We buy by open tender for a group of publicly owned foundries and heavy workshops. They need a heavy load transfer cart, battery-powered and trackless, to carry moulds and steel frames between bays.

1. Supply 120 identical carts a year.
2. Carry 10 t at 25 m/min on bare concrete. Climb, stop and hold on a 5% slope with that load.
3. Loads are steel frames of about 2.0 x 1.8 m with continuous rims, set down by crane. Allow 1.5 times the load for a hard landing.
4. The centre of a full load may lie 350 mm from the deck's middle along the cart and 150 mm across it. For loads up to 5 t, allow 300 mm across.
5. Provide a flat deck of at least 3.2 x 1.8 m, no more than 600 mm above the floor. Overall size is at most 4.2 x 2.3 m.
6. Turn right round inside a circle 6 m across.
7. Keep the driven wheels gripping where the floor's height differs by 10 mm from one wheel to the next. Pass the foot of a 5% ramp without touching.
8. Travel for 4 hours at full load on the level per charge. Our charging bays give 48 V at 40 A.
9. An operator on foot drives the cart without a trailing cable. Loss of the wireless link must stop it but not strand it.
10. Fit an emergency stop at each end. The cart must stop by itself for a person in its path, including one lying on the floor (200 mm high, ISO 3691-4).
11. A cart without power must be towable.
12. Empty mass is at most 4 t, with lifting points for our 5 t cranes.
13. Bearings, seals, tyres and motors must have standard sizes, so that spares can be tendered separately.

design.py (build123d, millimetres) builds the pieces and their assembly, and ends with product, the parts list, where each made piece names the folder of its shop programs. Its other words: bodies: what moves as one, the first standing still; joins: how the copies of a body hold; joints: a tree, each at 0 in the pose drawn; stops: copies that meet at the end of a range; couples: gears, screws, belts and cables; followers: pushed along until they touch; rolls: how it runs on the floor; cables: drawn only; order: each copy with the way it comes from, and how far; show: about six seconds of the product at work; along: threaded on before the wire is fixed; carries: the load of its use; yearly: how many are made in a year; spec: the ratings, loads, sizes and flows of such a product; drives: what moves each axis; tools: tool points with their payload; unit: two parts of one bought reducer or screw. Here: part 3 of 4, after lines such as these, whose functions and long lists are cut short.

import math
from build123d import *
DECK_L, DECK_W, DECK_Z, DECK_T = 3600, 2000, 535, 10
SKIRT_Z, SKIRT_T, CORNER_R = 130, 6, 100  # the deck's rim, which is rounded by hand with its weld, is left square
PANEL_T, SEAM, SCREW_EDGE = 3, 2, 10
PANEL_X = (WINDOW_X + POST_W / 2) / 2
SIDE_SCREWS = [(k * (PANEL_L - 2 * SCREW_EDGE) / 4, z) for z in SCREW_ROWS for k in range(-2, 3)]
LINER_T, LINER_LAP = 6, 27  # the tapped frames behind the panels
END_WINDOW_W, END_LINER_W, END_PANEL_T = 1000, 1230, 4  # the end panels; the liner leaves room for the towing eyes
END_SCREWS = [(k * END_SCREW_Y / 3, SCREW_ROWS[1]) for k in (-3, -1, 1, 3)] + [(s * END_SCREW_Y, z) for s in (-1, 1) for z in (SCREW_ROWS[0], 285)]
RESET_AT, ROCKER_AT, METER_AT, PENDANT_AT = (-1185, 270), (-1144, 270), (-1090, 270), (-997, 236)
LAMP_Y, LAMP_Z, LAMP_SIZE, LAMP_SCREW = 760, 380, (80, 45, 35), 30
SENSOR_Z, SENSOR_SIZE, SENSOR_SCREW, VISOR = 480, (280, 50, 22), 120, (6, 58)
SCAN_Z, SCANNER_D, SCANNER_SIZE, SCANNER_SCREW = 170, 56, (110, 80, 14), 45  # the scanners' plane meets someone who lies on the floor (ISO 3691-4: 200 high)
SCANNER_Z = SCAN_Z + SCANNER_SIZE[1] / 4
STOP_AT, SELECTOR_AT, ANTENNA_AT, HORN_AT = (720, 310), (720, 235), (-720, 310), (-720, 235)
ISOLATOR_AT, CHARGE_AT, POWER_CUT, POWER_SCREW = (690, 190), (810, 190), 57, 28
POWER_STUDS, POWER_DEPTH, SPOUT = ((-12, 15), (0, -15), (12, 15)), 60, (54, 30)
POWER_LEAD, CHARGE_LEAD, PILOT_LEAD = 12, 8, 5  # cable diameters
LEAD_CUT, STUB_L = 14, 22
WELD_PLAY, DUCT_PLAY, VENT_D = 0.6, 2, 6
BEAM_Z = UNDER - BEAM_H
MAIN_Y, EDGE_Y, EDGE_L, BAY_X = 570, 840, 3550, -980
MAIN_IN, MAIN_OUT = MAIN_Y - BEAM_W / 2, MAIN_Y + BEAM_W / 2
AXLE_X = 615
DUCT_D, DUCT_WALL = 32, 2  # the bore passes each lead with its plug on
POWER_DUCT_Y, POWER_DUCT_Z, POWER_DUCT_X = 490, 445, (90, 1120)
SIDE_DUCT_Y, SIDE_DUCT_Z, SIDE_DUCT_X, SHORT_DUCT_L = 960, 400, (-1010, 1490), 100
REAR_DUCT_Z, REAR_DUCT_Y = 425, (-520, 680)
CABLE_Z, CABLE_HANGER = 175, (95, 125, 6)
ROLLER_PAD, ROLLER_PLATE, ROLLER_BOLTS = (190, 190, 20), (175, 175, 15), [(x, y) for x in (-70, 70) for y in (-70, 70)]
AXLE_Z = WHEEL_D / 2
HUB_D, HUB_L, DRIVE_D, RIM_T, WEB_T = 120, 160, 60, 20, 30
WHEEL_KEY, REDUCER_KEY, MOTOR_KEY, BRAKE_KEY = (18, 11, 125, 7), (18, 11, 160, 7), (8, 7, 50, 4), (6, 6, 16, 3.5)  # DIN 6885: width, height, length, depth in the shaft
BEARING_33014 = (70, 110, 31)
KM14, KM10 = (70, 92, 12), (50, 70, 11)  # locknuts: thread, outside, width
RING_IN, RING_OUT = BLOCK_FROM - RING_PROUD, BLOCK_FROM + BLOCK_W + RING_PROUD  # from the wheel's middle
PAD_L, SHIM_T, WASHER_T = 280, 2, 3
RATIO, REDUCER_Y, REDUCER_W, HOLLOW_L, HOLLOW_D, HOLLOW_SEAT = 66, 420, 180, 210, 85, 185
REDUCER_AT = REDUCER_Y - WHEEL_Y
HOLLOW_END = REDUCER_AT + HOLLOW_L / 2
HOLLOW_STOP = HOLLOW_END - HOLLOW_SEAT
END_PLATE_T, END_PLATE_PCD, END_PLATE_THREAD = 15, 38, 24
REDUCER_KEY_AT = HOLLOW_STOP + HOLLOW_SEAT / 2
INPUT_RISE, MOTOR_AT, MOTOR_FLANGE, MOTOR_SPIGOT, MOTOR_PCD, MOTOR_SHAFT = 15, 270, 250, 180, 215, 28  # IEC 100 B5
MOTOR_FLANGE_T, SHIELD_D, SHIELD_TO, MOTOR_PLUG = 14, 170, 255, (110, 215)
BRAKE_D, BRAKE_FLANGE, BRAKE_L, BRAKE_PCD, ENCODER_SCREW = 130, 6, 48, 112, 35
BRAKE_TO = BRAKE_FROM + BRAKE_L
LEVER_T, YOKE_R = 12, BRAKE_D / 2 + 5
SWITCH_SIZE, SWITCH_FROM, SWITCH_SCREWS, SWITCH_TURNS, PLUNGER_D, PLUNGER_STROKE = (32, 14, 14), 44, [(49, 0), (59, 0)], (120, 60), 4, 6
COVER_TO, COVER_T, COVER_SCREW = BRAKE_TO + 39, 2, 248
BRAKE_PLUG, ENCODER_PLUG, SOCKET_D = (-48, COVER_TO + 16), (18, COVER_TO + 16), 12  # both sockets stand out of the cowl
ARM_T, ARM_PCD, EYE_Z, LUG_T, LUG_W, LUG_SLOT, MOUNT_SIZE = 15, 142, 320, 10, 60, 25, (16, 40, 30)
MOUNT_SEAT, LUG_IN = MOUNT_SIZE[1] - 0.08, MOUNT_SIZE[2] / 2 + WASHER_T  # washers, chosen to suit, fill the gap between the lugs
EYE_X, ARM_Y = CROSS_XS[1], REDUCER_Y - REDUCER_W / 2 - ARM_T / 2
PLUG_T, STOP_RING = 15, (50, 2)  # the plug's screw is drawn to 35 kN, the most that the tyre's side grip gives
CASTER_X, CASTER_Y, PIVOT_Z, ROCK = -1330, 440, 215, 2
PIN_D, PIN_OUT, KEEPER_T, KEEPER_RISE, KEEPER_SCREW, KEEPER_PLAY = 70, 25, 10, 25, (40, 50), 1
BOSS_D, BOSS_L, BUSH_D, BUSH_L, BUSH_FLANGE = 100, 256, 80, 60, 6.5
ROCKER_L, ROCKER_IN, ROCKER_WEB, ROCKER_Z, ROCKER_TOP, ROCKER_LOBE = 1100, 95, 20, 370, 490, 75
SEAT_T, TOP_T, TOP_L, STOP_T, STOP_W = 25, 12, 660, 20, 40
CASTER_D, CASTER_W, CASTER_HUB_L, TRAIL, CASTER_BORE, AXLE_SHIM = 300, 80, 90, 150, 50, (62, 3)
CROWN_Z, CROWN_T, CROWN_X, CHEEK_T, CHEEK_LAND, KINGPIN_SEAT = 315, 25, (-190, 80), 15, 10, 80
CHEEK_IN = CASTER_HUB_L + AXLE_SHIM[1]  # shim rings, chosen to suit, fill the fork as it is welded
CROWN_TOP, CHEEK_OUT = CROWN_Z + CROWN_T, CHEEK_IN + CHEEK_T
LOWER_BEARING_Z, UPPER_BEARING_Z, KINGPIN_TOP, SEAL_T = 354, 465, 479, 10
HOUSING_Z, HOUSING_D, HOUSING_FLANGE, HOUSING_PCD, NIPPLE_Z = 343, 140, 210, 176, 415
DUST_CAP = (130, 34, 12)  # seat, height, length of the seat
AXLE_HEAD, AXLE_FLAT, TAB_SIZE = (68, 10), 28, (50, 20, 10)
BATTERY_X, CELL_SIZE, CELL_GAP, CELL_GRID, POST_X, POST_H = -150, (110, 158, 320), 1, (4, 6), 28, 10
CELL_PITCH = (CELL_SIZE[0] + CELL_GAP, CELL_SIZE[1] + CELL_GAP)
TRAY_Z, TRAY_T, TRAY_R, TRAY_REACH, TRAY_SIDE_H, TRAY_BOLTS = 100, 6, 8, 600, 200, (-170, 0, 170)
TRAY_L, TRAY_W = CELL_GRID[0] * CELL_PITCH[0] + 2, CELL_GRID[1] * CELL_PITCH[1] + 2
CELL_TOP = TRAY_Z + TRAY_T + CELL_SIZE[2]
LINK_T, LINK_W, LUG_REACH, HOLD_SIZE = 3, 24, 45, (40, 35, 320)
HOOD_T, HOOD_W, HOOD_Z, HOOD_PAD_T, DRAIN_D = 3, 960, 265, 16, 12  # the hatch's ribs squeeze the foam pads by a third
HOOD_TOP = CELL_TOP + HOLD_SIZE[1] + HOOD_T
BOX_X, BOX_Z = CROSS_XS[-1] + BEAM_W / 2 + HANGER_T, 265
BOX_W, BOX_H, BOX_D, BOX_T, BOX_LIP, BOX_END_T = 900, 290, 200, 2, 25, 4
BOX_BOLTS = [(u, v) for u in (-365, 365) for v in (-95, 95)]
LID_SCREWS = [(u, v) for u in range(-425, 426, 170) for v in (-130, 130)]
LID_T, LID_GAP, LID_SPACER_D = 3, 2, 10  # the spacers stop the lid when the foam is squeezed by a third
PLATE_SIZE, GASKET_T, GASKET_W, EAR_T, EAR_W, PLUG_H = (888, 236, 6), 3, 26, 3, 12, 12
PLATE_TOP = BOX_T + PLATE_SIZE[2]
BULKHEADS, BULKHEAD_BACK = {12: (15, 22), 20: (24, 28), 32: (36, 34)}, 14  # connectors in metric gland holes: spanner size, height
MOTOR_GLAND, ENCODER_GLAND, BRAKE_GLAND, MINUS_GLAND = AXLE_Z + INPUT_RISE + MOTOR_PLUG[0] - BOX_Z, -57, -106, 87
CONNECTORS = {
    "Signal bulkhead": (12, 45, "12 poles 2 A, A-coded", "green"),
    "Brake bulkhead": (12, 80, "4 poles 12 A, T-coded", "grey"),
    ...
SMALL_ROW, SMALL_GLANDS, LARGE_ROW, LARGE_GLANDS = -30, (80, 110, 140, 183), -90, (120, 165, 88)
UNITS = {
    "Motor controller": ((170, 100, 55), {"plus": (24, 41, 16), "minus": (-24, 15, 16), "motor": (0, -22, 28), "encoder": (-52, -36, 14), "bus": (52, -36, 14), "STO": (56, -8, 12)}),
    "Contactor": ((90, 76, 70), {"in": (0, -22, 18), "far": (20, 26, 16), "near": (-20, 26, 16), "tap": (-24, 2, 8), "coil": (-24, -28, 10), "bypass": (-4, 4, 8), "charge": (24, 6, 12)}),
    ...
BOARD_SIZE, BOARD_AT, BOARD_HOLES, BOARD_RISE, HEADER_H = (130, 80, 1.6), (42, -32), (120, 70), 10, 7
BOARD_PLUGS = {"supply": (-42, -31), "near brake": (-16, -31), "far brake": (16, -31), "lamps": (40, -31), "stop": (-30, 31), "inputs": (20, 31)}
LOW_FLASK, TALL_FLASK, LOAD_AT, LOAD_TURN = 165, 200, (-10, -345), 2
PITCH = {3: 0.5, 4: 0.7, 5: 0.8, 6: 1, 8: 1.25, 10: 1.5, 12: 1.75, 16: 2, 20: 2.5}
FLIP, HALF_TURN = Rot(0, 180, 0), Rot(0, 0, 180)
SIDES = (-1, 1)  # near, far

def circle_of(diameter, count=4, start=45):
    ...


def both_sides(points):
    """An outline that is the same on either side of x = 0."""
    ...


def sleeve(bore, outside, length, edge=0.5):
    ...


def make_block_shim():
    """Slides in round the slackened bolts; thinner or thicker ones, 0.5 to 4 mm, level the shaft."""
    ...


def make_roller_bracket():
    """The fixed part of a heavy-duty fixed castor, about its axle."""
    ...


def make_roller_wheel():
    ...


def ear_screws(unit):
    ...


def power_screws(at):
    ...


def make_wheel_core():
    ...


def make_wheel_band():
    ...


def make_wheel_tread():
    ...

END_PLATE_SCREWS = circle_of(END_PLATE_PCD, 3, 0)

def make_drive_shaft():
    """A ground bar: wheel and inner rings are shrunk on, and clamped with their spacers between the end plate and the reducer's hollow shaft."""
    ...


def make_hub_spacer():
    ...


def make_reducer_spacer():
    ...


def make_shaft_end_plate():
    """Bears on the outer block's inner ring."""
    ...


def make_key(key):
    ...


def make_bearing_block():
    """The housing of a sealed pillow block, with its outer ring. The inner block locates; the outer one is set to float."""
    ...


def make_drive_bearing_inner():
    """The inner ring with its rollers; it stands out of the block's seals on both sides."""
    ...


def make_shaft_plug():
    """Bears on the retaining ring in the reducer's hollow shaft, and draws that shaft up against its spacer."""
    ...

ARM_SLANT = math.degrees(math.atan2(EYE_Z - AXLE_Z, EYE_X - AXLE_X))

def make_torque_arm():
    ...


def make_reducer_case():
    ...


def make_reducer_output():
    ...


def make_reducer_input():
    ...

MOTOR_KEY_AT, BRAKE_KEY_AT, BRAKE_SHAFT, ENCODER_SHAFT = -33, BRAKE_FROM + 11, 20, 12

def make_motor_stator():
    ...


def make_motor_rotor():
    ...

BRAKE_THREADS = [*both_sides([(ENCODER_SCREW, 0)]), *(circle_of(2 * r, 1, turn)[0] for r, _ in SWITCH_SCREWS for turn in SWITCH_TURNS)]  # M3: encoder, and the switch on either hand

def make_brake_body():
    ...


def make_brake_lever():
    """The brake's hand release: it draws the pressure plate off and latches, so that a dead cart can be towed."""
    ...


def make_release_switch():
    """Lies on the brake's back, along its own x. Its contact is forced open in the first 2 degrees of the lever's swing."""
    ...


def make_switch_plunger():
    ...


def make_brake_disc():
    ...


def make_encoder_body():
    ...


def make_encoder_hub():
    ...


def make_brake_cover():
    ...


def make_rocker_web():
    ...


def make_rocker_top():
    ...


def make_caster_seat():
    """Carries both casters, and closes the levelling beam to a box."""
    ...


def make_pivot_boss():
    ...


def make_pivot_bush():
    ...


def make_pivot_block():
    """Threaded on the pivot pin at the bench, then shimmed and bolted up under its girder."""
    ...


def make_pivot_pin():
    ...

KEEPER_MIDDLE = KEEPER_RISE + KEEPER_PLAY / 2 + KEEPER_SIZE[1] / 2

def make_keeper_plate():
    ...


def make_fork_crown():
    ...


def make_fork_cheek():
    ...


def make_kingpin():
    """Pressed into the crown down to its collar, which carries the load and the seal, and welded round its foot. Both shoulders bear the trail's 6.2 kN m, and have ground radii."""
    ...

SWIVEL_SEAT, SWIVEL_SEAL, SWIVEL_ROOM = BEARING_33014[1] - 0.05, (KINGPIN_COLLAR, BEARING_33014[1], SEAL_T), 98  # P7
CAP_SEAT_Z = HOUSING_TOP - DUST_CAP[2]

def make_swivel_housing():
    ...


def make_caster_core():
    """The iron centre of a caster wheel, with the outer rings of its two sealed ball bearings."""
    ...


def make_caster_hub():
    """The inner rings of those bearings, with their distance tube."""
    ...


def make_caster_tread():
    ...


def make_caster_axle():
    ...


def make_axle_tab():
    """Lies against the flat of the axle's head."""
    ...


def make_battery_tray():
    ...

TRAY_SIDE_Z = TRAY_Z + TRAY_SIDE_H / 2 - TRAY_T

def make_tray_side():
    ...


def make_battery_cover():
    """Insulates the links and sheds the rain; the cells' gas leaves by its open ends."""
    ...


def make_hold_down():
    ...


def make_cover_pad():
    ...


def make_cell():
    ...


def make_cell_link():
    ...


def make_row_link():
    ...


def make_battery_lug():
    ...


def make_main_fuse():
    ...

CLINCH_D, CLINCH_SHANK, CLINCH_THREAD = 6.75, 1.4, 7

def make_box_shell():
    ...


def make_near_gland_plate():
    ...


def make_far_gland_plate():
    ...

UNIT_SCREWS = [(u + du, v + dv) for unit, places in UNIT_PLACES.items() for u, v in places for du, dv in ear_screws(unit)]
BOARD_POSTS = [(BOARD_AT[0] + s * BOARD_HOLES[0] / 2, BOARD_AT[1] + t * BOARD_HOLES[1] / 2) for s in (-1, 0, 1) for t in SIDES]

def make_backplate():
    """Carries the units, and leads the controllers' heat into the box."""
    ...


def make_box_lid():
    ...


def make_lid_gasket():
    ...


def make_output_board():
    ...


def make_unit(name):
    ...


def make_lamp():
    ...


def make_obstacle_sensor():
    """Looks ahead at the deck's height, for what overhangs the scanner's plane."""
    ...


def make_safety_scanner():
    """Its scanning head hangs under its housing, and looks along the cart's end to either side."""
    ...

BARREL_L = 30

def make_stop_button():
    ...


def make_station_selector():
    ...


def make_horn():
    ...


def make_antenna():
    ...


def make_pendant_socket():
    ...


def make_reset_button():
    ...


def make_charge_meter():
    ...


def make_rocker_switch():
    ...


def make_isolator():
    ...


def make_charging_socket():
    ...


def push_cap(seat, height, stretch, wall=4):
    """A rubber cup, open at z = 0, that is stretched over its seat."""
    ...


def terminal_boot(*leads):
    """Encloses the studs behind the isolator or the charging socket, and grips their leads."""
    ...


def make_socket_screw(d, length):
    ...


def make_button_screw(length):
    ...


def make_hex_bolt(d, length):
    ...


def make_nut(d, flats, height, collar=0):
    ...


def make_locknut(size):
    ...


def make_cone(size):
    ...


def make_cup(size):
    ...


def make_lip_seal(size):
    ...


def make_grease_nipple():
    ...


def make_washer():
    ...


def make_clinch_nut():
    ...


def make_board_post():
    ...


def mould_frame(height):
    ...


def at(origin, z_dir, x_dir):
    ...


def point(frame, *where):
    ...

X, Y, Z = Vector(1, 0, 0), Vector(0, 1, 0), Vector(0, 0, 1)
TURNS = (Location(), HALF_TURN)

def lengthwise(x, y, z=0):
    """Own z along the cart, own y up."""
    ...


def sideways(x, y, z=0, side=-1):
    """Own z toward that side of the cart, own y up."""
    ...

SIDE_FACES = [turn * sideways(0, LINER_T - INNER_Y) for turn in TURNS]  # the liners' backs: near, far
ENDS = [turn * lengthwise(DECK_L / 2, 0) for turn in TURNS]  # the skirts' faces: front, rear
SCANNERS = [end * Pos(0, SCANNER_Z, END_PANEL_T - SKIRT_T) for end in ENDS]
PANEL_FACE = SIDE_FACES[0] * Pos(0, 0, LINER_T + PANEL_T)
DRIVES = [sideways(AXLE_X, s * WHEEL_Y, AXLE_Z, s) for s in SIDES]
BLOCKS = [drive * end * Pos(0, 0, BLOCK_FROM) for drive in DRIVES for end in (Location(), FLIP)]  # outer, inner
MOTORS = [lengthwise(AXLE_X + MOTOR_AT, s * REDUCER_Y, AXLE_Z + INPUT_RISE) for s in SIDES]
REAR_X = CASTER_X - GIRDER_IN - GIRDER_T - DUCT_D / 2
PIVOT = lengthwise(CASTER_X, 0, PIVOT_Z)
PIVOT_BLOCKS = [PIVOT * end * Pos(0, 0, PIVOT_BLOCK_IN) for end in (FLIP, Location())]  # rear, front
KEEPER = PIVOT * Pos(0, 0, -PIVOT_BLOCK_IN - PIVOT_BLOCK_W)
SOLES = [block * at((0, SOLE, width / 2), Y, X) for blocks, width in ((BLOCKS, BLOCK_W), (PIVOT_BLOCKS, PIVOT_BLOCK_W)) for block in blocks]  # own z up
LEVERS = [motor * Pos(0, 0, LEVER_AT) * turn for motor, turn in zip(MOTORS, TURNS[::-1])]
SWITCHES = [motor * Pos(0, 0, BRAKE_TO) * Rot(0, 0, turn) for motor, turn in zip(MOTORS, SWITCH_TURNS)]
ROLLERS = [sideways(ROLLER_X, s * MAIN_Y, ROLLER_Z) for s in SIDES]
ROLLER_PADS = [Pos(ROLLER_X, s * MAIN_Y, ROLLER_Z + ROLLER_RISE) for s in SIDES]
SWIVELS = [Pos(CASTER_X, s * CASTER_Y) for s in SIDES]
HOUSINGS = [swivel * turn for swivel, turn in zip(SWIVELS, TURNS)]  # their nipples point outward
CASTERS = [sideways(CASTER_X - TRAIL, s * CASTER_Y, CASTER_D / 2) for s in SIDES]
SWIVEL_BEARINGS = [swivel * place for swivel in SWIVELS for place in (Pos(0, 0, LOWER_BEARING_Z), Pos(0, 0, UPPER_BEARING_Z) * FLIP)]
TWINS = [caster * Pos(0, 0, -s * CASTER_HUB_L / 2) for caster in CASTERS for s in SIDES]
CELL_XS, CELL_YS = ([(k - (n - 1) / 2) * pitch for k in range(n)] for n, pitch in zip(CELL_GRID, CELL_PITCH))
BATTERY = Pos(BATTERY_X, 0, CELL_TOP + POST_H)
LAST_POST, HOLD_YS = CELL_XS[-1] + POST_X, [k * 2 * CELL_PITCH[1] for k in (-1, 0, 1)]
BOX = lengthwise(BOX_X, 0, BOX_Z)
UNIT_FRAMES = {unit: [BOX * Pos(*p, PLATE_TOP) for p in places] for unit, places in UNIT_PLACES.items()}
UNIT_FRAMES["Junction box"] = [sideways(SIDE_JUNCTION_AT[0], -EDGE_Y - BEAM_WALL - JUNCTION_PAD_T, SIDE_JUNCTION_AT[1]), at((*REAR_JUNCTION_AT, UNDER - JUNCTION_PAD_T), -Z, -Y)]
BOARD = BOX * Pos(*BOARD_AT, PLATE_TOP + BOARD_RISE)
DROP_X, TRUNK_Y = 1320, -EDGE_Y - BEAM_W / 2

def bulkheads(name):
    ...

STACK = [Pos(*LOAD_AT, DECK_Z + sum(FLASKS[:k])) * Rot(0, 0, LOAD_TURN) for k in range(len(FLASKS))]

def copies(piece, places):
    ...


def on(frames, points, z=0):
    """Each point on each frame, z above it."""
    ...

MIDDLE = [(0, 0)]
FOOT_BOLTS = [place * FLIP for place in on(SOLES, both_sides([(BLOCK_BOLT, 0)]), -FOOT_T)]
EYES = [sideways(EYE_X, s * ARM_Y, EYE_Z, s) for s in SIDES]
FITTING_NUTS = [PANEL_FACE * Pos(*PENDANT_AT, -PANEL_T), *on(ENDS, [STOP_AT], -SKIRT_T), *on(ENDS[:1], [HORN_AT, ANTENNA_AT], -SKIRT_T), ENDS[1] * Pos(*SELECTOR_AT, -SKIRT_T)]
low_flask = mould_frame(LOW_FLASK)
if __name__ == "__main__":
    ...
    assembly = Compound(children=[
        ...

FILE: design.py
        *copies(make_button_screw(8), on(SIDE_FACES, both_sides([(PANEL_X + x, z) for x, z in SIDE_SCREWS]), LINER_T + PANEL_T)),  # Panel screw
        *copies(make_button_screw(10), on(ENDS, END_SCREWS, END_PANEL_T - SKIRT_T)),  # End screw
        *copies(make_roller_bracket(), ROLLERS),  # Roller bracket
        *copies(make_roller_wheel(), ROLLERS),  # Roller wheel
        *copies(make_hex_bolt(16, 35), [place * FLIP for place in on(ROLLER_PADS, ROLLER_BOLTS, -ROLLER_PLATE[2])]),  # Roller bolt

        *copies(make_drive_shaft(), DRIVES),  # Drive shaft
        *copies(make_wheel_core(), DRIVES),  # Wheel core
        *copies(make_wheel_band(), DRIVES),  # Wheel band
        *copies(make_wheel_tread(), DRIVES),  # Wheel tread
        *copies(make_key(WHEEL_KEY), on(DRIVES, [(DRIVE_D / 2 - WHEEL_KEY[3], 0)])),  # Wheel key
        *copies(make_key(REDUCER_KEY), on(DRIVES, [(DRIVE_D / 2 - REDUCER_KEY[3], 0)], REDUCER_KEY_AT)),  # Reducer key
        *copies(make_bearing_block(), BLOCKS),  # Bearing block
        *copies(make_drive_bearing_inner(), BLOCKS),  # Drive bearing inner
        *copies(make_hub_spacer(), [drive * end * Pos(0, 0, HUB_L / 2) for drive in DRIVES for end in (Location(), FLIP)]),  # Hub spacer
        *copies(make_reducer_spacer(), on(DRIVES, MIDDLE, HOLLOW_END)),  # Reducer spacer
        *copies(make_shaft_end_plate(), on(DRIVES, MIDDLE, RING_OUT)),  # Shaft end plate
        *copies(make_socket_screw(10, 35), on(DRIVES, END_PLATE_SCREWS, RING_OUT + END_PLATE_T)),  # End plate screw
        *copies(make_block_shim(), SOLES),  # Block shim
        *copies(make_washer(), FOOT_BOLTS),  # Block washer
        *copies(make_hex_bolt(16, 60), on(FOOT_BOLTS, MIDDLE, WASHER_T)),  # Block bolt
        *copies(make_reducer_case(), [sideways(AXLE_X, s * REDUCER_Y, AXLE_Z) for s in SIDES]),  # Reducer case
        *copies(make_reducer_output(), on(DRIVES, MIDDLE, REDUCER_AT)),  # Reducer output
        *copies(make_reducer_input(), MOTORS),  # Reducer input
        *copies(make_shaft_plug(), on(DRIVES, MIDDLE, HOLLOW_STOP - STOP_RING[1] - PLUG_T)),  # Shaft plug
        *copies(make_socket_screw(16, 45), [drive * Pos(0, 0, HOLLOW_STOP - STOP_RING[1] - PLUG_T) * FLIP for drive in DRIVES]),  # Plug screw
        *copies(make_torque_arm(), [sideways(AXLE_X, s * ARM_Y + ARM_T / 2, AXLE_Z) * Rot(0, 0, ARM_SLANT) for s in SIDES]),  # Torque arm
        *copies(make_socket_screw(12, 35), on([sideways(AXLE_X, s * ARM_Y, AXLE_Z, -s) for s in SIDES], circle_of(ARM_PCD), ARM_T / 2)),  # Arm screw
        *copies(sleeve(MOUNT_SIZE[0] + 0.2, *MOUNT_SIZE[1:], 1), [sideways(EYE_X, s * ARM_Y + MOUNT_SIZE[2] / 2, EYE_Z) for s in SIDES]),  # Arm bush
        *copies(make_washer(), [eye * end * Pos(0, 0, z) for eye in EYES for z in (LUG_IN - WASHER_T, LUG_IN + LUG_T) for end in (FLIP, Location())]),  # Arm washer
        *copies(make_hex_bolt(16, 90), [eye * FLIP * Pos(0, 0, LUG_IN + LUG_T + WASHER_T) for eye in EYES]),  # Arm bolt
        *copies(make_nut(16, 24, 14.8, 19.6), on(EYES, MIDDLE, LUG_IN + LUG_T + WASHER_T)),  # Arm nut
        *copies(make_motor_stator(), MOTORS),  # Motor stator
        *copies(make_motor_rotor(), MOTORS),  # Motor rotor
        *copies(make_key(MOTOR_KEY), on(MOTORS, [(MOTOR_SHAFT / 2 - MOTOR_KEY[3], 0)], MOTOR_KEY_AT)),  # Motor key
        *copies(make_socket_screw(12, 30), on(MOTORS, circle_of(MOTOR_PCD), MOTOR_FLANGE_T)),  # Motor screw
        *copies(make_key(BRAKE_KEY), on(MOTORS, [(BRAKE_SHAFT / 2 - BRAKE_KEY[3], 0)], BRAKE_KEY_AT)),  # Brake key
        *copies(make_brake_body(), MOTORS),  # Brake body
        *copies(make_brake_disc(), MOTORS),  # Brake disc
        *copies(make_brake_lever(), LEVERS),  # Brake lever
        *copies(make_socket_screw(6, 65), on(MOTORS, circle_of(BRAKE_PCD, 3, 90), BRAKE_TO)),  # Brake screw
        *copies(make_release_switch(), SWITCHES),  # Release switch
        *copies(make_switch_plunger(), on(SWITCHES, [(YOKE_R, 0)])),  # Switch plunger
        *copies(make_socket_screw(3, 20), on(SWITCHES, SWITCH_SCREWS, SWITCH_SIZE[2])),  # Switch screw
        *copies(make_encoder_body(), MOTORS),  # Encoder body
        *copies(make_encoder_hub(), MOTORS),  # Encoder hub
        *copies(make_socket_screw(3, 8), on(MOTORS, both_sides([(ENCODER_SCREW, 0)]), BRAKE_TO + 2)),  # Encoder screw
        *copies(make_brake_cover(), MOTORS),  # Brake cover
        *copies(make_socket_screw(5, 10), [motor * at((0, s * (SHIELD_D / 2 + COVER_T), COVER_SCREW), s * Y, X) for motor in MOTORS for s in SIDES]),  # Cover screw

        *copies(make_rocker_web(), [PIVOT * Pos(0, 0, z) for z in (-ROCKER_IN - ROCKER_WEB, ROCKER_IN)]),  # Rocker web
        Pos(CASTER_X, 0, ROCKER_TOP - TOP_T - 8) * make_rocker_top(),  # Rocker top-1
        Pos(CASTER_X, 0, ROCKER_Z) * make_caster_seat(),  # Caster seat-1
        PIVOT * make_pivot_boss(),  # Pivot boss-1
        *copies(make_pivot_bush(), on([PIVOT * FLIP, PIVOT], MIDDLE, BOSS_L / 2)),  # Pivot bush
        *copies(make_pivot_block(), PIVOT_BLOCKS),  # Pivot block
        KEEPER * make_pivot_pin(),  # Pivot pin-1
        KEEPER * Pos(0, KEEPER_MIDDLE, -KEEPER_T) * make_keeper_plate(),  # Keeper plate-1
        *copies(make_socket_screw(10, 30), on([KEEPER * FLIP], both_sides([KEEPER_SCREW]), KEEPER_T)),  # Keeper screw
        *copies(make_swivel_housing(), HOUSINGS),  # Swivel housing
        *copies(make_grease_nipple(), [*(housing * at((0, -HOUSING_D / 2, NIPPLE_Z), -Y, X) for housing in HOUSINGS), at((CASTER_X, 0, PIVOT_Z - BOSS_D / 2), -Z, X)]),  # Grease nipple
        *copies(make_hex_bolt(16, 50), on(SWIVELS, circle_of(HOUSING_PCD), ROCKER_Z + SEAT_T)),  # Housing screw
        *copies(make_cone(BEARING_33014), SWIVEL_BEARINGS),  # Swivel cone
        *copies(make_cup(BEARING_33014), SWIVEL_BEARINGS),  # Swivel cup
        *copies(make_lip_seal(SWIVEL_SEAL), on(SWIVELS, MIDDLE, HOUSING_Z + 0.5)),  # Swivel seal
        *copies(push_cap(*DUST_CAP[:2], 0.022), on(SWIVELS, MIDDLE, CAP_SEAT_Z)),  # Swivel cap
        *copies(make_locknut(KM14), on(SWIVELS, MIDDLE, UPPER_BEARING_Z)),  # Kingpin nut
        *copies(make_kingpin(), SWIVELS),  # Kingpin
        *copies(make_fork_crown(), on(SWIVELS, MIDDLE, CROWN_Z)),  # Fork crown
        *copies(make_fork_cheek(), [caster * Pos(0, 0, z) for caster in CASTERS for z in (CHEEK_IN, -CHEEK_OUT)]),  # Fork cheek
        *copies(make_caster_axle(), CASTERS),  # Caster axle
        *copies(make_axle_tab(), on(CASTERS, [(0, AXLE_FLAT + WELD_PLAY + TAB_SIZE[1] / 2)], -CHEEK_OUT - TAB_SIZE[2])),  # Axle tab
        *copies(make_locknut(KM10), on(CASTERS, MIDDLE, CHEEK_OUT)),  # Axle nut
        *copies(sleeve(CASTER_BORE + 0.1, *AXLE_SHIM, 0.2), [caster * end * Pos(0, 0, CASTER_HUB_L) for caster in CASTERS for end in (Location(), FLIP)]),  # Axle shim
        *copies(make_caster_hub(), TWINS),  # Caster hub
        *copies(make_caster_core(), TWINS),  # Caster core
        *copies(make_caster_tread(), TWINS),  # Caster tread

        at((BATTERY_X, 0, TRAY_Z), Z, Y) * make_battery_tray(),  # Battery tray-1
        *copies(make_tray_side(), [lengthwise(BATTERY_X + x, 0, TRAY_SIDE_Z) for x in (-TRAY_L / 2 - TRAY_T, TRAY_L / 2)]),  # Tray side
        *copies(make_hex_bolt(12, 20), [Pos(BATTERY_X + x, s * MAIN_Y, BEAM_Z - TRAY_T) * FLIP for s in SIDES for x in TRAY_BOLTS]),  # Tray bolt
        *copies(make_cell(), [BATTERY * Pos(x, y, -POST_H) * TURNS[k % 2] for k, y in enumerate(CELL_YS) for x in CELL_XS]),  # Cell
        *copies(make_cell_link(), on([BATTERY], [(x + CELL_PITCH[0] / 2, y) for y in CELL_YS for x in CELL_XS[:-1]])),  # Cell link
        *copies(make_row_link(), [BATTERY * Pos(SIDES[k % 2] * LAST_POST, y + CELL_PITCH[1] / 2) * Rot(0, 0, 90) for k, y in enumerate(CELL_YS[:-1])]),  # Row link
        BATTERY * Pos(LAST_POST, CELL_YS[0]) * Rot(0, 0, -90) * make_battery_lug(),  # Battery lug-1
        BATTERY * Pos(LAST_POST, CELL_YS[-1]) * Rot(0, 0, 90) * make_main_fuse(),  # Main fuse-1
        *copies(make_hex_bolt(8, 16), on([BATTERY], [(x + s * POST_X, y) for y in CELL_YS for x in CELL_XS for s in SIDES], LINK_T)),  # Post bolt
        *copies(make_hold_down(), [lengthwise(BATTERY_X, y, CELL_TOP + HOLD_SIZE[1] / 2) for y in HOLD_YS]),  # Hold-down
        Pos(BATTERY_X, 0, HOOD_TOP) * FLIP * make_battery_cover(),  # Battery cover-1
        *copies(make_cover_pad(), [lengthwise(BATTERY_X, y, HOOD_TOP + HOOD_PAD_T / 2) for y in HOLD_YS]),  # Cover pad

        BOX * make_box_shell(),  # Box shell-1
        sideways(BOX_X, BOX_END_T - BOX_W / 2, BOX_Z) * make_near_gland_plate(),  # Near gland plate-1
        sideways(BOX_X, BOX_W / 2, BOX_Z) * make_far_gland_plate(),  # Far gland plate-1
        *copies(make_clinch_nut(), [place * FLIP for place in on([BOX], LID_SCREWS, BOX_D - BOX_T)]),  # Clinch nut
        BOX * Pos(0, 0, BOX_T) * make_backplate(),  # Backplate-1
        *copies(make_socket_screw(10, 20), on([BOX], BOX_BOLTS, PLATE_TOP)),  # Box screw
        *bulkheads("Signal bulkhead"),  # Signal bulkhead
        *bulkheads("Brake bulkhead"),  # Brake bulkhead
        *bulkheads("Lamp bulkhead"),  # Lamp bulkhead
        *bulkheads("Horn bulkhead"),  # Horn bulkhead
        *bulkheads("Stop bulkhead"),  # Stop bulkhead
        *bulkheads("Pilot bulkhead"),  # Pilot bulkhead
        *bulkheads("Sensor bulkhead"),  # Sensor bulkhead
        *bulkheads("Scanner bulkhead"),  # Scanner bulkhead
        *bulkheads("Antenna bulkhead"),  # Antenna bulkhead
        *bulkheads("Trunk bulkhead"),  # Trunk bulkhead
        *bulkheads("Rear trunk bulkhead"),  # Rear trunk bulkhead
        *bulkheads("Power bulkhead"),  # Power bulkhead
        *bulkheads("Minus bulkhead"),  # Minus bulkhead
        *bulkheads("Charge plus bulkhead"),  # Charge plus bulkhead
        *bulkheads("Charge minus bulkhead"),  # Charge minus bulkhead
        *bulkheads("Phase bulkhead"),  # Phase bulkhead
        *copies(make_unit("Motor controller"), UNIT_FRAMES["Motor controller"]),  # Motor controller
        *copies(make_unit("Contactor"), UNIT_FRAMES["Contactor"]),  # Contactor
        *copies(make_unit("Precharge relay"), UNIT_FRAMES["Precharge relay"]),  # Precharge relay
        *copies(make_unit("Charge fuse"), UNIT_FRAMES["Charge fuse"]),  # Charge fuse
        *copies(make_unit("Charge relay"), UNIT_FRAMES["Charge relay"]),  # Charge relay
        *copies(make_unit("Minus bar"), UNIT_FRAMES["Minus bar"]),  # Minus bar
        *copies(make_unit("Control fuse"), UNIT_FRAMES["Control fuse"]),  # Control fuse
        *copies(make_unit("Radio receiver"), UNIT_FRAMES["Radio receiver"]),  # Radio receiver
        *copies(make_unit("PLC"), UNIT_FRAMES["PLC"]),  # PLC
        *copies(make_unit("Safety relay"), UNIT_FRAMES["Safety relay"]),  # Safety relay
        *copies(make_unit("Converter"), UNIT_FRAMES["Converter"]),  # Converter
        *copies(make_unit("Terminal strip"), UNIT_FRAMES["Terminal strip"]),  # Terminal strip
        *copies(make_unit("Junction box"), UNIT_FRAMES["Junction box"]),  # Junction box
        *copies(make_socket_screw(4, 8), [*on([BOX], UNIT_SCREWS, PLATE_TOP + EAR_T), *on(UNIT_FRAMES["Junction box"], ear_screws("Junction box"), EAR_T)]),  # Unit screw

        *copies(make_board_post(), on([BOX], BOARD_POSTS, PLATE_TOP)),  # Board post
        BOARD * make_output_board(),  # Output board-1
        *copies(make_socket_screw(3, 6), on([BOX], BOARD_POSTS, PLATE_TOP + BOARD_RISE + BOARD_SIZE[2])),  # Board screw
        BOX * Pos(0, 0, BOX_D + LID_GAP - GASKET_T) * make_lid_gasket(),  # Lid gasket-1
        *copies(sleeve(5.3, LID_SPACER_D, LID_GAP, 0.2), on([BOX], LID_SCREWS, BOX_D)),  # Lid spacer
        BOX * Pos(0, 0, BOX_D + LID_GAP) * make_box_lid(),  # Box lid-1
        *copies(make_socket_screw(5, 12), on([BOX], LID_SCREWS, BOX_D + LID_GAP + LID_T)),  # Lid screw

        *copies(make_lamp(), on(ENDS, both_sides([(LAMP_Y, LAMP_Z)]))),  # Lamp
        *copies(make_socket_screw(4, 16), on(ENDS, both_sides([(LAMP_Y + s * LAMP_SCREW, LAMP_Z) for s in SIDES]), 10)),  # Lamp screw
        *copies(make_obstacle_sensor(), on(ENDS, [(0, SENSOR_Z)])),  # Obstacle sensor
        *copies(make_safety_scanner(), SCANNERS),  # Safety scanner
        *copies(make_socket_screw(5, 16), on(SCANNERS, both_sides([(SCANNER_SCREW, 0)]), 10)),  # Scanner screw
        ENDS[1] * Pos(*SELECTOR_AT) * make_station_selector(),  # Station selector-1
        *copies(make_stop_button(), on(ENDS, [STOP_AT])),  # Stop button
        ENDS[0] * Pos(*HORN_AT) * make_horn(),  # Horn-1
        ENDS[0] * Pos(*ANTENNA_AT) * make_antenna(),  # Antenna-1
        ENDS[0] * Pos(*ISOLATOR_AT) * make_isolator(),  # Isolator-1
        ENDS[0] * Pos(*CHARGE_AT) * make_charging_socket(),  # Charging socket-1
        ENDS[0] * Pos(*CHARGE_AT, SPOUT[1] - 15) * push_cap(SPOUT[0], 19, 0.03),  # Socket cap-1
        ENDS[0] * Pos(*ISOLATOR_AT) * terminal_boot(POWER_LEAD, POWER_LEAD),  # Isolator boot-1
        ENDS[0] * Pos(*CHARGE_AT) * terminal_boot(CHARGE_LEAD, CHARGE_LEAD, PILOT_LEAD),  # Socket boot-1
        *copies(make_socket_screw(5, 16), [*on(ENDS, both_sides([(SENSOR_SCREW, SENSOR_Z)]), 10), *on(ENDS[:1], power_screws(ISOLATOR_AT) + power_screws(CHARGE_AT), 10)]),  # Fitting screw
        PANEL_FACE * Pos(*RESET_AT) * make_reset_button(),  # Reset button-1
        PANEL_FACE * Pos(*RESET_AT, -PANEL_T) * FLIP * make_nut(12, 18, 6),  # Reset nut-1
        PANEL_FACE * Pos(*ROCKER_AT) * make_rocker_switch(),  # Rocker switch-1
        PANEL_FACE * Pos(*METER_AT) * make_charge_meter(),  # Charge meter-1
        PANEL_FACE * Pos(*PENDANT_AT) * make_pendant_socket(),  # Pendant socket-1
        *copies(make_nut(22, 27, 5), [place * FLIP for place in FITTING_NUTS]),  # Fitting nut

        *copies(low_flask, STACK[:3]),  # Low mould frame
        *copies(mould_frame(TALL_FLASK), STACK[3:5]),  # Tall mould frame
        STACK[5] * Pos(35, 40) * Rot(0, 0, -4) * low_flask,  # Top mould frame-1
    ])


# ================================================================ Cables
def cable(d, colour, *corners):
    """A cable along straight lines, with bends of 3.6 diameters' radius at the corners."""
    corners = [Vector(c) for c in corners]
    ways = [(b - a).normalized() for a, b in zip(corners, corners[1:])]
    through = [(corners[0], ways[0])]
    for corner, a, b in zip(corners[1:], ways, ways[1:]):
        lead = 3.6 * d * math.tan(math.radians(a.get_angle(b)) / 2)
        through += [(corner - a * lead, a), (corner + b * lead, b)]
    through.append((corners[-1], ways[-1]))
    return {"d": d, "finish": f"{colour} rubber", "through": [["frame", [round(v, 2) for v in p], [round(v, 4) for v in way]] for p, way in through]}


def plug(unit, name, k=0):
    (_, _, height), plugs = UNITS[unit]
    return point(UNIT_FRAMES[unit][k], *plugs[name][:2], height + PLUG_H)


def board_plug(name):
    return point(BOARD, *BOARD_PLUGS[name], BOARD_SIZE[2] + HEADER_H)


def strip(name):
    return plug("Terminal strip", name)


def over(place, level):
    """The point in the box that lies in front of a place, level from the back wall."""
    return Vector(BOX_X + level, place.Y, place.Z)


def bridge(start, end, level):
    return [start, over(start, level), over(end, level), end]


def through_back(d, colour, size, side, v, end, level, *outside):
    """A lead to a bulkhead in the box's back wall, and a pigtail on to a plug in the box."""
    inner, outer = (point(BOX, side * REDUCER_Y, v, z) for z in (BULKHEAD_BACK, -BULKHEADS[size][1]))
    return [cable(d, colour, *outside, outer), cable(d, colour, *bridge(inner, end, level))]


def through_end(d, colour, start, side, level, row, *outside):
    """A pigtail from a plug in the box to a bulkhead in its end, and a lead on from there."""
    turn, inner, outer = (point(BOX, side * (BOX_W / 2 + z), row, level) for z in (-70, -BULKHEAD_BACK, BULKHEADS[12 if row == SMALL_ROW else 20][1]))
    return [cable(d, colour, start, over(start, level), turn, inner), cable(d, colour, outer, *outside)]


def to_front(d, colour, start, side, k, fitting, depth):
    """From a plug in the box to the back of a fitting in the front skirt."""
    x, (y, z), row = BOX_X + SMALL_GLANDS[k], fitting, BOX_Z + SMALL_ROW
    return through_end(d, colour, start, side, SMALL_GLANDS[k], SMALL_ROW, (x, y, row), *([(x, y, z)] if z != row else []), point(ENDS[0], y, z, -depth))


def stud(fitting, k):
    return point(ENDS[0], fitting[0] + POWER_STUDS[k][0], fitting[1] + POWER_STUDS[k][1], -POWER_DEPTH)


def from_battery(side):
    post = point(BATTERY, LAST_POST, side * (CELL_YS[-1] + LUG_REACH), POWER_DUCT_Z - CELL_TOP - POST_H)
    return [post, (post.X, side * POWER_DUCT_Y, POWER_DUCT_Z)]


def trunk(name, k, y, *onward):
    """From the terminal strip, under the near beams and up into the side conduit."""
    x, z = BOX_X + LARGE_GLANDS[k], BOX_Z + LARGE_ROW
    return through_end(10, "grey", strip(name), -1, LARGE_GLANDS[k], LARGE_ROW, (x, y, z), (x, y, SIDE_DUCT_Z), *onward)


def to_panel(k, fitting):
    start, end = plug("Junction box", k), point(PANEL_FACE, *fitting, -BARREL_L)
    return [start, (start.X, end.Y + 22, start.Z), end + 22 * Y, end]


def to_rear(k, fitting, depth, drop, *between):
    start, end = plug("Junction box", k, 1), point(ENDS[1], *fitting, -depth)
    return [start, (start.X, start.Y, drop), *between, end + 55 * X, end]


def bowed(d, colour, size, start, side, v, end, level):
    """From a motor to its bulkhead with a bow of slack, as the drive floats on its rubber bush."""
    out, back = start + 70 * X, point(BOX, side * REDUCER_Y, v, -80)
    return through_back(d, colour, size, side, v, end, level, start, out, (out + back) / 2 - 40 * side * Y, back)


def switch_lead(k, side):
    """Under the cowl, round the encoder to the brake's plug."""
    rise, (drop, _) = SWITCH_SIZE[2] - 4, BRAKE_PLUG
    start = point(SWITCHES[k], (SWITCH_SCREWS[0][0] + SWITCH_SCREWS[1][0]) / 2, -side * SWITCH_SIZE[1] / 2, rise)
    out = point(SWITCHES[k], (SWITCH_SCREWS[0][0] + SWITCH_SCREWS[1][0]) / 2, -side * 2 * SWITCH_SIZE[1], rise)
    return cable(3, "yellow", start, out, *(point(MOTORS[k], side * x, drop, BRAKE_TO + rise) for x in (-drop, SOCKET_D / 2)))


def motor_cables(k, side):
    phases, brake, encoder = (point(MOTORS[k], 0, *socket) for socket in (MOTOR_PLUG, BRAKE_PLUG, ENCODER_PLUG))
    return [*bowed(18, "orange", 32, phases, side, MOTOR_GLAND, plug("Motor controller", "motor", k), LEVEL["motor"]),
            *bowed(6, "green", 12, encoder, side, ENCODER_GLAND, plug("Motor controller", "encoder", k), LEVEL["encoder"][k]),
            *bowed(6, "grey", 12, brake, side, BRAKE_GLAND, board_plug(("near brake", "far brake")[k]), LEVEL["brake"][k]), switch_lead(k, side)]


LEVEL = {"motor": 145, "encoder": (100, 100), "brake": (192, 172)}  # how far from the box's back wall these cables run
SIDE_TRUNK, REAR_TRUNK = plug("Junction box", "trunk"), plug("Junction box", "trunk", 1)
SCANNER_PLUG, SCANNER_DEPTH = point(SCANNERS[0], 0, 0, -STUB_L), STUB_L + SKIRT_T - END_PANEL_T
LIVE_STUD, SWITCHED_STUD = (stud(ISOLATOR_AT, k) for k in range(2))
CHARGE_PLUS, CHARGE_MINUS, CHARGE_PILOT = (stud(CHARGE_AT, k) for k in range(3))

# Rails
#   48 V, 110 A on a full-load climb and 240 A for seconds: 24 cells > 150 A fuse on the plus post > isolator > contactor > both motor controllers > minus bar > minus post (35 mm2; 25 mm2 to each controller).
#   48 V, 40 A: charging socket > charge relay > 50 A charge fuse > contactor's live stud, behind the isolator; and minus bar (10 mm2).
#   48 V, 4 A: contactor's live stud > control fuse > terminal strip > side trunk > rocker switch and charge meter > converter;
#     and terminal strip > pilot contact > bridge in the charger's plug > second pilot contact > charge relay's coil. No 48 V reaches the PLC or the safety relay.
#   24 V, 6 A (5.1 A drawn): converter > terminal strip > PLC (which feeds the receiver), safety relay, output board, scanners, obstacle sensors and pendant socket.
#   24 V safe, 4 A: safety relay > precharge relay and, 2 s later, contactor coil; > safe torque off of both controllers; > (J6) the brake rail of the output board.
# Loads
#   Motors, 75 A rated and 120 A peak: their controllers, by 3 x 16 mm2. Encoders: their controllers, by 12 cores, and on to the safety relay in the torque-off leads.
#   Controllers: PLC, by CAN and key line. Precharge relay: its 22 ohm resistor bridges the contactor, and fills the controllers' capacitors before that closes.
#   Brakes, 1.3 A each: output board J3 and J4, clamped for fast closing. Lamps, 0.5 A, and horn: output board J5 > terminal strip, and on by the rear trunk.
#   Pendant's drive buttons, obstacle sensors and the scanners' warning fields: PLC inputs, by the strip and the trunks. Antenna: receiver, by coax and its coaxial feed-through.
# Safety relay: ten of its twelve inputs are used, and none runs by the PLC
#   Emergency stop (4): both stop buttons, the pendant's stop (bridged by the socket's cap) and the receiver's stop outputs (the handset's stop, or a lost link).
#     Each takes off the torque, drops the contactor and closes both brakes.
#   Station selector (1), by the rear trunk: at "pendant" the relay passes over the receiver's outputs, so the handset may be off. The PLC obeys the selected station alone; a change asks for a reset.
#   Scanners (2): the PLC asks for a direction, the relay sets the fields by three cores to each scanner, and stops the cart if the encoders show another direction or a higher speed.
#     The leading end guards 0.6 m, or 0.25 m under 5 m/min; the trailing end's field is off, so the cart can back away; a turn on the spot is held to 5 m/min, with both on.
#     A hit takes off the torque and closes both brakes, but leaves the contactor in; the cart moves again on a new command whose field is clear.
#   Release switches (1): both in series, by two more cores of each brake's lead and output board J3, J4 and J6. A lever that is pulled or latched, or a lead that is off, bars driving.
#   Charge relay's mirror contact (1): open as long as the charger's plug is in, whether the charger is on or off; it bars driving.
#   Reset button (1), by the side trunk, in series with the contactor's mirror contact in the coil's lead: a welded contactor bars the reset.
# Every lead is made up and tested with its plugs on: it parts at a bulkhead that fits no other kind of lead, and its smaller plug passes conduits and hangers before their slit grommets go in.
CABLES = [
    cable(POWER_LEAD, "red", *from_battery(1), (DROP_X, POWER_DUCT_Y, POWER_DUCT_Z), (DROP_X, POWER_DUCT_Y, CABLE_Z), (DROP_X, LIVE_STUD.Y, CABLE_Z), LIVE_STUD - 180 * X, LIVE_STUD),
    *through_back(POWER_LEAD, "black", 20, -1, MINUS_GLAND, plug("Minus bar", "battery"), 115,
                  *from_battery(-1), (POWER_DUCT_X[1] + 60, -POWER_DUCT_Y, POWER_DUCT_Z), point(BOX, -REDUCER_Y, MINUS_GLAND, -180)),
    *through_end(POWER_LEAD, "red", plug("Contactor", "in"), 1, LARGE_GLANDS[1], LARGE_ROW, over(SWITCHED_STUD, LARGE_GLANDS[1]), SWITCHED_STUD),
    *through_end(CHARGE_LEAD, "red", plug("Charge relay", "in"), 1, LARGE_GLANDS[2], LARGE_ROW, (BOX_X + LARGE_GLANDS[2], CHARGE_PLUS.Y - 70, CABLE_Z), CHARGE_PLUS - 80 * X, CHARGE_PLUS),
    *through_end(CHARGE_LEAD, "black", plug("Minus bar", "charge"), 1, LARGE_GLANDS[0], LARGE_ROW, over(CHARGE_MINUS, LARGE_GLANDS[0]), CHARGE_MINUS),
    *through_end(PILOT_LEAD, "grey", strip("pilot"), 1, SMALL_GLANDS[2], SMALL_ROW, (BOX_X + SMALL_GLANDS[2], CHARGE_PILOT.Y, BOX_Z + SMALL_ROW), CHARGE_PILOT - 40 * X, CHARGE_PILOT),
    *(cable(10, "red", *bridge(plug("Contactor", name), plug("Motor controller", "plus", k), level)) for k, name, level in ((0, "near", 150), (1, "far", 128))),
    *(cable(10, "black", *bridge(plug("Minus bar", name), plug("Motor controller", "minus", k), level)) for k, name, level in ((0, "near", 132), (1, "far", 145))),
    *(c for k, side in enumerate(SIDES) for c in motor_cables(k, side)),
    *(cable(d, colour, *bridge(start, end, level)) for d, colour, start, end, level in (
        (CHARGE_LEAD, "red", plug("Charge relay", "out"), plug("Charge fuse", "in"), 110),
        (CHARGE_LEAD, "red", plug("Charge fuse", "out"), plug("Contactor", "charge"), 135),
        (4, "grey", plug("Charge relay", "coil"), strip("charge"), 75),
        (4, "yellow", plug("Charge relay", "mirror"), plug("Safety relay", "charge"), 190),
        (4, "red", plug("Contactor", "tap"), plug("Control fuse", "in"), 106),
        (4, "red", plug("Contactor", "bypass"), plug("Precharge relay", "bypass"), 140),
        (4, "red", plug("Control fuse", "out"), strip("fuse"), 80),
        (4, "black", plug("Minus bar", "control"), strip("minus"), 110),
        (6, "grey", plug("Converter", "strip"), strip("converter"), 85),
        (8, "grey", plug("PLC", "strip"), strip("PLC"), 122),
        (6, "grey", plug("PLC", "radio"), plug("Radio receiver", "bus"), 114),
        (6, "violet", plug("PLC", "near"), plug("Motor controller", "bus", 0), 114),
        (6, "violet", plug("PLC", "far"), plug("Motor controller", "bus", 1), 150),
        (6, "grey", plug("PLC", "board"), board_plug("inputs"), 140),
        (10, "yellow", plug("Safety relay", "strip"), strip("relay"), 148),
        (4, "yellow", plug("Safety relay", "PLC"), plug("PLC", "relay"), 128),
        (5, "yellow", plug("Safety relay", "radio"), plug("Radio receiver", "stop"), 160),
        (5, "yellow", plug("Safety relay", "near"), plug("Motor controller", "STO", 0), 170),
        (5, "yellow", plug("Safety relay", "far"), plug("Motor controller", "STO", 1), 175),
        (4, "yellow", plug("Safety relay", "precharge"), plug("Precharge relay", "coil"), 126),
        (5, "yellow", plug("Safety relay", "coil"), plug("Contactor", "coil"), 130),
        (5, "yellow", plug("Safety relay", "board"), board_plug("stop"), 130),
        (6, "grey", strip("board supply"), board_plug("supply"), 84),
        (6, "grey", strip("board lamps"), board_plug("lamps"), 84))),
    *(c for name, side in (("near lamp", -1), ("far lamp", 1)) for c in to_front(5, "grey", strip(name), side, 0, (side * LAMP_Y, LAMP_Z), STUB_L)),
    *to_front(5, "black", plug("Radio receiver", "antenna"), -1, 1, ANTENNA_AT, BARREL_L),
    *to_front(5, "grey", strip("horn"), -1, 2, HORN_AT, BARREL_L),
    *to_front(6, "yellow", strip("stop"), 1, 1, STOP_AT, BARREL_L),
    *through_end(5, "grey", strip("sensor"), 1, SMALL_GLANDS[3], SMALL_ROW,
                 *[(BOX_X + SMALL_GLANDS[3], y, z) for y, z in ((MAIN_IN - 20, BOX_Z + SMALL_ROW), (MAIN_IN - 20, SENSOR_Z), (0, SENSOR_Z))], point(ENDS[0], 0, SENSOR_Z, -STUB_L)),
    *through_end(5, "yellow", strip("scanner"), -1, SMALL_GLANDS[3], SMALL_ROW, (BOX_X + SMALL_GLANDS[3], 20 - MAIN_IN, BOX_Z + SMALL_ROW),
                 *[(SCANNER_PLUG.X - 30, y, SCANNER_Z) for y in (20 - MAIN_IN, 0)], SCANNER_PLUG),
    *trunk("side trunk", 0, 6 - SIDE_DUCT_Y, (SIDE_DUCT_X[0] - 40, 6 - SIDE_DUCT_Y, SIDE_DUCT_Z), (SIDE_TRUNK.X, 2 - SIDE_DUCT_Y, SIDE_TRUNK.Z), SIDE_TRUNK),
    *trunk("rear trunk", 1, -6 - SIDE_DUCT_Y, (REAR_TRUNK.X, -6 - SIDE_DUCT_Y, SIDE_DUCT_Z), (REAR_TRUNK.X, -6 - SIDE_DUCT_Y, CABLE_Z), (REAR_TRUNK.X, REAR_TRUNK.Y, CABLE_Z), REAR_TRUNK),
    *(cable(5, "grey", *to_panel(k, fitting)) for k, fitting in enumerate((RESET_AT, ROCKER_AT, METER_AT, PENDANT_AT), 2)),
    cable(5, "grey", *to_rear(0, (-LAMP_Y, LAMP_Z), STUB_L, REAR_DUCT_Z, (REAR_X, REAR_DUCT_Y[0] - 20, REAR_DUCT_Z), (REAR_X, LAMP_Y, REAR_DUCT_Z))),
    cable(5, "grey", *to_rear(1, (0, SENSOR_Z), STUB_L, REAR_DUCT_Z - 15)),
    cable(5, "yellow", *to_rear(2, (0, SCANNER_Z), SCANNER_DEPTH, LAMP_Z, (SCANNER_DEPTH + 55 - DECK_L / 2, -MAIN_Y, LAMP_Z))),
    cable(5, "yellow", *to_rear(3, SELECTOR_AT, BARREL_L, SELECTOR_AT[1])),
    cable(6, "yellow", *to_rear(4, STOP_AT, BARREL_L, STOP_AT[1])),
    cable(5, "grey", *to_rear(5, (LAMP_Y, LAMP_Z), STUB_L, LAMP_Z)),
]


# ================================================================ Product
def made(material, finish, *names):
    return {name: {"folder": name.lower().replace(" ", "_").replace("-", "_"), "material": material, "finish": finish} for name in names}


def bought(name, finish, material, grams, *threads):
    return {"bought": name, "finish": finish, "material": material, "grams": grams, **({"threads": list(threads)} if threads else {})}


def thread(male, d, start, end, pitch=None):
    return {"male": male, "d": d, "pitch": pitch or PITCH[d], "from": list(start), "to": list(end)}


def tapped(d, places, z0, z1):
    return [thread(False, d, (*p, z0), (*p, z1)) for p in places]


def axial(male, d, pitch, z0, z1):
    return thread(male, d, (0, 0, z0), (0, 0, z1), pitch)


S235, S355, C45, ALLOY = "mild steel S235", "structural steel S355", "steel C45", "alloy steel 42CrMo4"
ORANGE, DARK, RED, GREY, BLUE = "#f0642d paint", "#3a3d40 paint", "#a8281e paint", "#c5c7c4 paint", "#3f6a94 paint"
REDUCER = "bevel-helical gearbox reducer size 77, 66:1, 2000 N m, hollow shaft 60, IEC 100 input, oil bath"
MOTOR = "brushless DC motor 48 V 3 kW 1500 rpm 19 N m, B5 flange, IP54"
BRAKE = "spring-applied electromagnetic brake size 10, 23 N m, 24 V 30 W, with friction flange, latching hand release and T-coded plug"
RELEASE_SWITCH = "sealed plunger limit switch with a positive-opening break contact, 24 V 2 A, IP67"
ENCODER = "hollow-shaft encoder 58 mm, 1024 lines with commutation tracks, 5 V, A-coded plug"
PILLOW_BLOCK = "sealed pillow block with spherical roller bearing 22212, cylindrical bore 60"
TYRE = "press-on tyre 350 x 200 x 284, cast polyurethane 95 Shore A on a steel band, 7 t at 4 km/h"
CASTER_WHEEL = "heavy-duty wheel 300 x 80, cast polyurethane 93 Shore A on iron, sealed ball bearings 6210, 2.3 t at 4 km/h"
ROLLER = "heavy-duty fixed castor with a steel wheel 150 x 70, 5 t"
BARREL = axial(True, 22, 1.5, 0, -18)

PIECES = {
    **made(S235, ORANGE, "Deck", "Side liner", "Side band", "End liner", "Front skirt", "Rear skirt", "Control panel", "Side panel", "End panel"),
    **made(S235, DARK, "Main beam", "Edge beam", "Bay beam", "Cross beam", "Outrigger", "Gusset", "End gusset", "Girder pad", "Rock stop", "Bearing pad", "Roller pad", "Torque lug", "Box hanger", "Cable hanger",
           "Junction pad", "Power conduit", "Side conduit", "Short conduit", "Rear conduit"),
    **made(S355, ORANGE, "Battery hatch", "Hatch rib"),
    **made(S355, DARK, "Girder"),
    **made(S355, "#4a2018 paint", "Lifting boss", "Towing eye"),
    **made(S355, DARK, "Pivot block", "Torque arm", "Rocker web", "Rocker top", "Caster seat", "Pivot boss", "Fork crown", "Fork cheek", "Axle tab"),
    **made(S235, DARK, "Battery tray", "Tray side"),
    **made("ABS V0", "black plastic", "Battery cover"),
    **made(S235, GREY, "Box shell", "Near gland plate", "Far gland plate", "Box lid"),
    **made(S235, "zinc steel", "Keeper plate", "Shaft plug"),
    **made(S355, "zinc steel", "Hub spacer", "Reducer spacer", "Shaft end plate"),
    **made("stainless steel 304", "stainless steel", "Block shim"),
    **made(C45, DARK, "Swivel housing"),
    **made(ALLOY, "steel", "Drive shaft", "Kingpin", "Caster axle", "Pivot pin"),
    **made("cast steel", RED, "Wheel core"),
    **made("rubber EPDM", "black rubber", "Hold-down"),
    **made("foam", "black foam", "Cover pad", "Lid gasket"),  # closed-cell EPDM
    **made("phosphor bronze", "bronze", "Pivot bush"),
    **made("copper", "tin", "Cell link", "Row link"),
    **made("aluminium 6061-T6", "aluminium", "Backplate"),
    **made("FR4", "green plastic", "Output board"),
    **{name: {"bought": size, "finish": ORANGE} for name, size in (("Panel screw", "ISO7380 M5x8"), ("End screw", "ISO7380 M5x10"), ("Hatch screw", "ISO10642 M10x25"))},
    # Screws are grade 8.8; those of drives, blocks, casters, rollers, keeper and tray go in with medium threadlocker
    **{name: {"bought": size} for name, size in {
        "Block bolt": "ISO4017 M16x60", "Block washer": "ISO7089 M16", "Plug screw": "ISO4762 M16x45", "Arm screw": "ISO4762 M12x35", "Arm bolt": "ISO4017 M16x90", "Arm nut": "ISO7040 M16",
        "Arm washer": "ISO7089 M16", "End plate screw": "ISO4762 M10x35", "Roller bolt": "ISO4017 M16x35", "Switch screw": "ISO4762 M3x20", "Scanner screw": "ISO4762 M5x16",
        "Motor screw": "ISO4762 M12x30", "Brake screw": "ISO4762 M6x65", "Encoder screw": "ISO4762 M3x8", "Cover screw": "ISO4762 M5x10", "Keeper screw": "ISO4762 M10x30",
        "Housing screw": "ISO4017 M16x50", "Tray bolt": "ISO4017 M12x20", "Post bolt": "ISO4017 M8x16", "Box screw": "ISO4762 M10x20",
        "Unit screw": "ISO4762 M4x8", "Board screw": "ISO4762 M3x6", "Lid screw": "ISO4762 M5x12", "Lamp screw": "ISO4762 M4x16", "Fitting screw": "ISO4762 M5x16", "Reset nut": "ISO4035 M12x1"}.items()},
    **{name: bought(f"parallel key DIN 6885 A {w} x {h} x {length}", "steel", C45, round(w * h * length * 0.0074))
       for name, (w, h, length, _) in (("Wheel key", WHEEL_KEY), ("Reducer key", REDUCER_KEY), ("Motor key", MOTOR_KEY), ("Brake key", BRAKE_KEY))},
    **{name: bought(f"self-locking bearing nut {code} M{size[0]} x {pitch}", "steel", C45, grams, axial(False, size[0], pitch, 0, size[2]))
       for name, code, size, pitch, grams in (("Kingpin nut", "KMK 14", KM14, 2, 240), ("Axle nut", "KMK 10", KM10, 1.5, 140))},
    **{name: bought("tapered roller bearing 33014", "steel", "bearing steel 100Cr6", grams) for name, grams in (("Swivel cone", 720), ("Swivel cup", 380))},
    "Swivel seal": bought("radial shaft seal DIN 3760 {} x {} x {}".format(*SWIVEL_SEAL), "black rubber", "rubber NBR", 60),
    "Swivel cap": bought(f"push-on dust cap {DUST_CAP[0]}", "black rubber", "rubber NBR", 120),
    "Bearing block": bought(PILLOW_BLOCK, DARK, "ductile iron", 6800),
    "Drive bearing inner": bought(PILLOW_BLOCK, "steel", "bearing steel 100Cr6", 1300),
    "Wheel band": bought(TYRE, DARK, "steel", 11500),
    "Wheel tread": bought(TYRE, "black rubber", "polyurethane", 6100),
    "Caster hub": bought(CASTER_WHEEL, "steel", "bearing steel 100Cr6", 1300),
    "Caster core": bought(CASTER_WHEEL, RED, "cast iron", 12500),
    "Caster tread": bought(CASTER_WHEEL, "black rubber", "polyurethane", 2000),
    "Axle shim": bought("supporting ring DIN 988 S 50 x 62 x 3", "steel", "spring steel", 25),
    "Roller bracket": bought(ROLLER, DARK, "steel", 7000),
    "Roller wheel": bought(ROLLER, "steel", "steel", 9000),
    "Grommet": bought(f"slit push-in grommet for {DUCT_D} mm tube", "black rubber", "rubber EPDM", 4),
    "Clinch nut": bought("blind self-clinching nut M5", "zinc steel", "steel", 3, axial(False, 5, 0.8, -CLINCH_SHANK, CLINCH_THREAD)),
    "Lid spacer": bought("spacer washer 5.3 x 10 x 2", "zinc steel", "steel", 1),
    "Grease nipple": bought("grease nipple DIN 71412 A M6", "zinc steel", "steel", 3, axial(True, 6, 1, 0, -5.5)),
    "Arm bush": bought("rubber-metal bush 16 x 40 x 30", "blackened steel", "steel", 110),
    "Reducer case": bought(REDUCER, BLUE, "cast iron", 52000, *tapped(12, circle_of(ARM_PCD), REDUCER_W / 2, REDUCER_W / 2 - 24), *tapped(12, circle_of(ARM_PCD), -REDUCER_W / 2, 24 - REDUCER_W / 2),
                           *(thread(False, 12, (MOTOR_AT, INPUT_RISE + y, z), (MOTOR_AT - 18, INPUT_RISE + y, z)) for y, z in circle_of(MOTOR_PCD))),
    "Reducer output": bought(REDUCER, "steel", "steel", 9000),
    "Reducer input": bought(REDUCER, "steel", "steel", 2000),
    "Motor stator": bought(MOTOR, BLUE, "aluminium", 17000, *tapped(6, circle_of(BRAKE_PCD, 3, 90), SHIELD_TO, SHIELD_TO - 15),
                           *(thread(False, 5, (0, s * SHIELD_D / 2, COVER_SCREW), (0, s * (SHIELD_D / 2 - 11), COVER_SCREW)) for s in SIDES)),
    "Motor rotor": bought(MOTOR, "steel", "steel", 8000),
    "Brake body": bought(BRAKE, "zinc steel", "steel", 3000, *tapped(3, BRAKE_THREADS, BRAKE_TO, BRAKE_TO - 8)),
    "Brake disc": bought(BRAKE, "#5a4636 plastic", "steel", 250),
    "Brake lever": bought(BRAKE, "zinc steel", "steel", 300),
    "Release switch": bought(RELEASE_SWITCH, "black plastic", "PBT-GF30", 14),
    "Switch plunger": bought(RELEASE_SWITCH, "stainless steel", "stainless steel 304", 1),
    "Encoder body": bought(ENCODER, "black plastic", "aluminium", 220),
    "Encoder hub": bought(ENCODER, "steel", "stainless steel 304", 50),
    "Brake cover": bought("end cowl with grommets for a size 100 motor", BLUE, "aluminium", 500),
    "Cell": bought("sealed lead-acid traction cell 2 V 250 Ah", "#3f8f4a plastic", "PP", 17500, *tapped(8, both_sides([(POST_X, 0)]), POST_H, POST_H - 16)),
    "Battery lug": bought("cable lug 35 mm2 M8", "tin", "copper", 30),
    "Main fuse": bought("battery post fuse 150 A 58 V with cable lug", "red plastic", "copper", 90),
    **{name: bought(f"keyed bulkhead connector M{d} x 1.5, {contacts}, IP67", f"{colour} plastic", "PA6 V0", {12: 12, 20: 40, 32: 120}[d], axial(True, d, 1.5, 0, -8))
       for name, (d, _, contacts, colour) in CONNECTORS.items()},
    "Antenna bulkhead": bought("coaxial feed-through M12 x 1.5, SMA on both sides, 50 ohm, IP67", "brass", "brass C360", 18, axial(True, 12, 1.5, 0, -8)),
    "Motor controller": bought("brushless motor controller 48 V, 80 A rated, 150 A peak, CAN, safe torque off, encoder output", "aluminium", "aluminium", 1500),
    "Contactor": bought("DC contactor 48 V 200 A with mirror contact, coil 24 V 12 W", "black plastic", "PBT-GF30 V0", 650),
    "Precharge relay": bought("precharge relay 48 V 10 A with resistor 22 ohm, coil 24 V 1 W", "black plastic", "PA6 V0", 160),
    "Charge fuse": bought("fuse holder with fuse 50 A 58 V", "black plastic", "PA6 V0", 70),
    "Charge relay": bought("DC relay 48 V 80 A with a potential-free mirror contact, coil 48 V 3 W", "black plastic", "PBT-GF30 V0", 180),
    "Minus bar": bought("insulated busbar 250 A, five studs", "black plastic", "copper", 280),
    "Control fuse": bought("fuse holder with slow fuse 4 A 58 V", "black plastic", "PA6 V0", 40),
    "Radio receiver": bought("industrial radio receiver 433 MHz with two-channel stop outputs, 24 V 3 W", "#e0b020 plastic", "PC-ABS V0", 300),
    "PLC": bought("compact PLC 24 V 6 W, 16 inputs, 8 outputs, CAN", "#59656e plastic", "PC-ABS V0", 420),
    "Safety relay": bought("configurable safety relay 24 V 6 W, twelve two-channel inputs, two encoder inputs, five outputs 6 A, ten signal outputs", "#f2d21b plastic", "PA6 V0", 400),
    "Converter": bought("DC-DC converter 48 V to 24 V 6 A", "aluminium", "aluminium", 480),
    "Terminal strip": bought("rail of plug-in terminal blocks 20 A", "#9a9d9f plastic", "PA6 V0", 900),
    "Junction box": bought("passive distribution box, six coded M12 sockets with caps, and trunk plug, IP67", "#59656e plastic", "PBT-GF30", 340),
    "Board post": bought("hexagon spacer M3 x 10, male and female", "brass", "brass C360", 2, axial(True, 3, 0.5, 0, -5), axial(False, 3, 0.5, BOARD_RISE, BOARD_RISE - 7)),
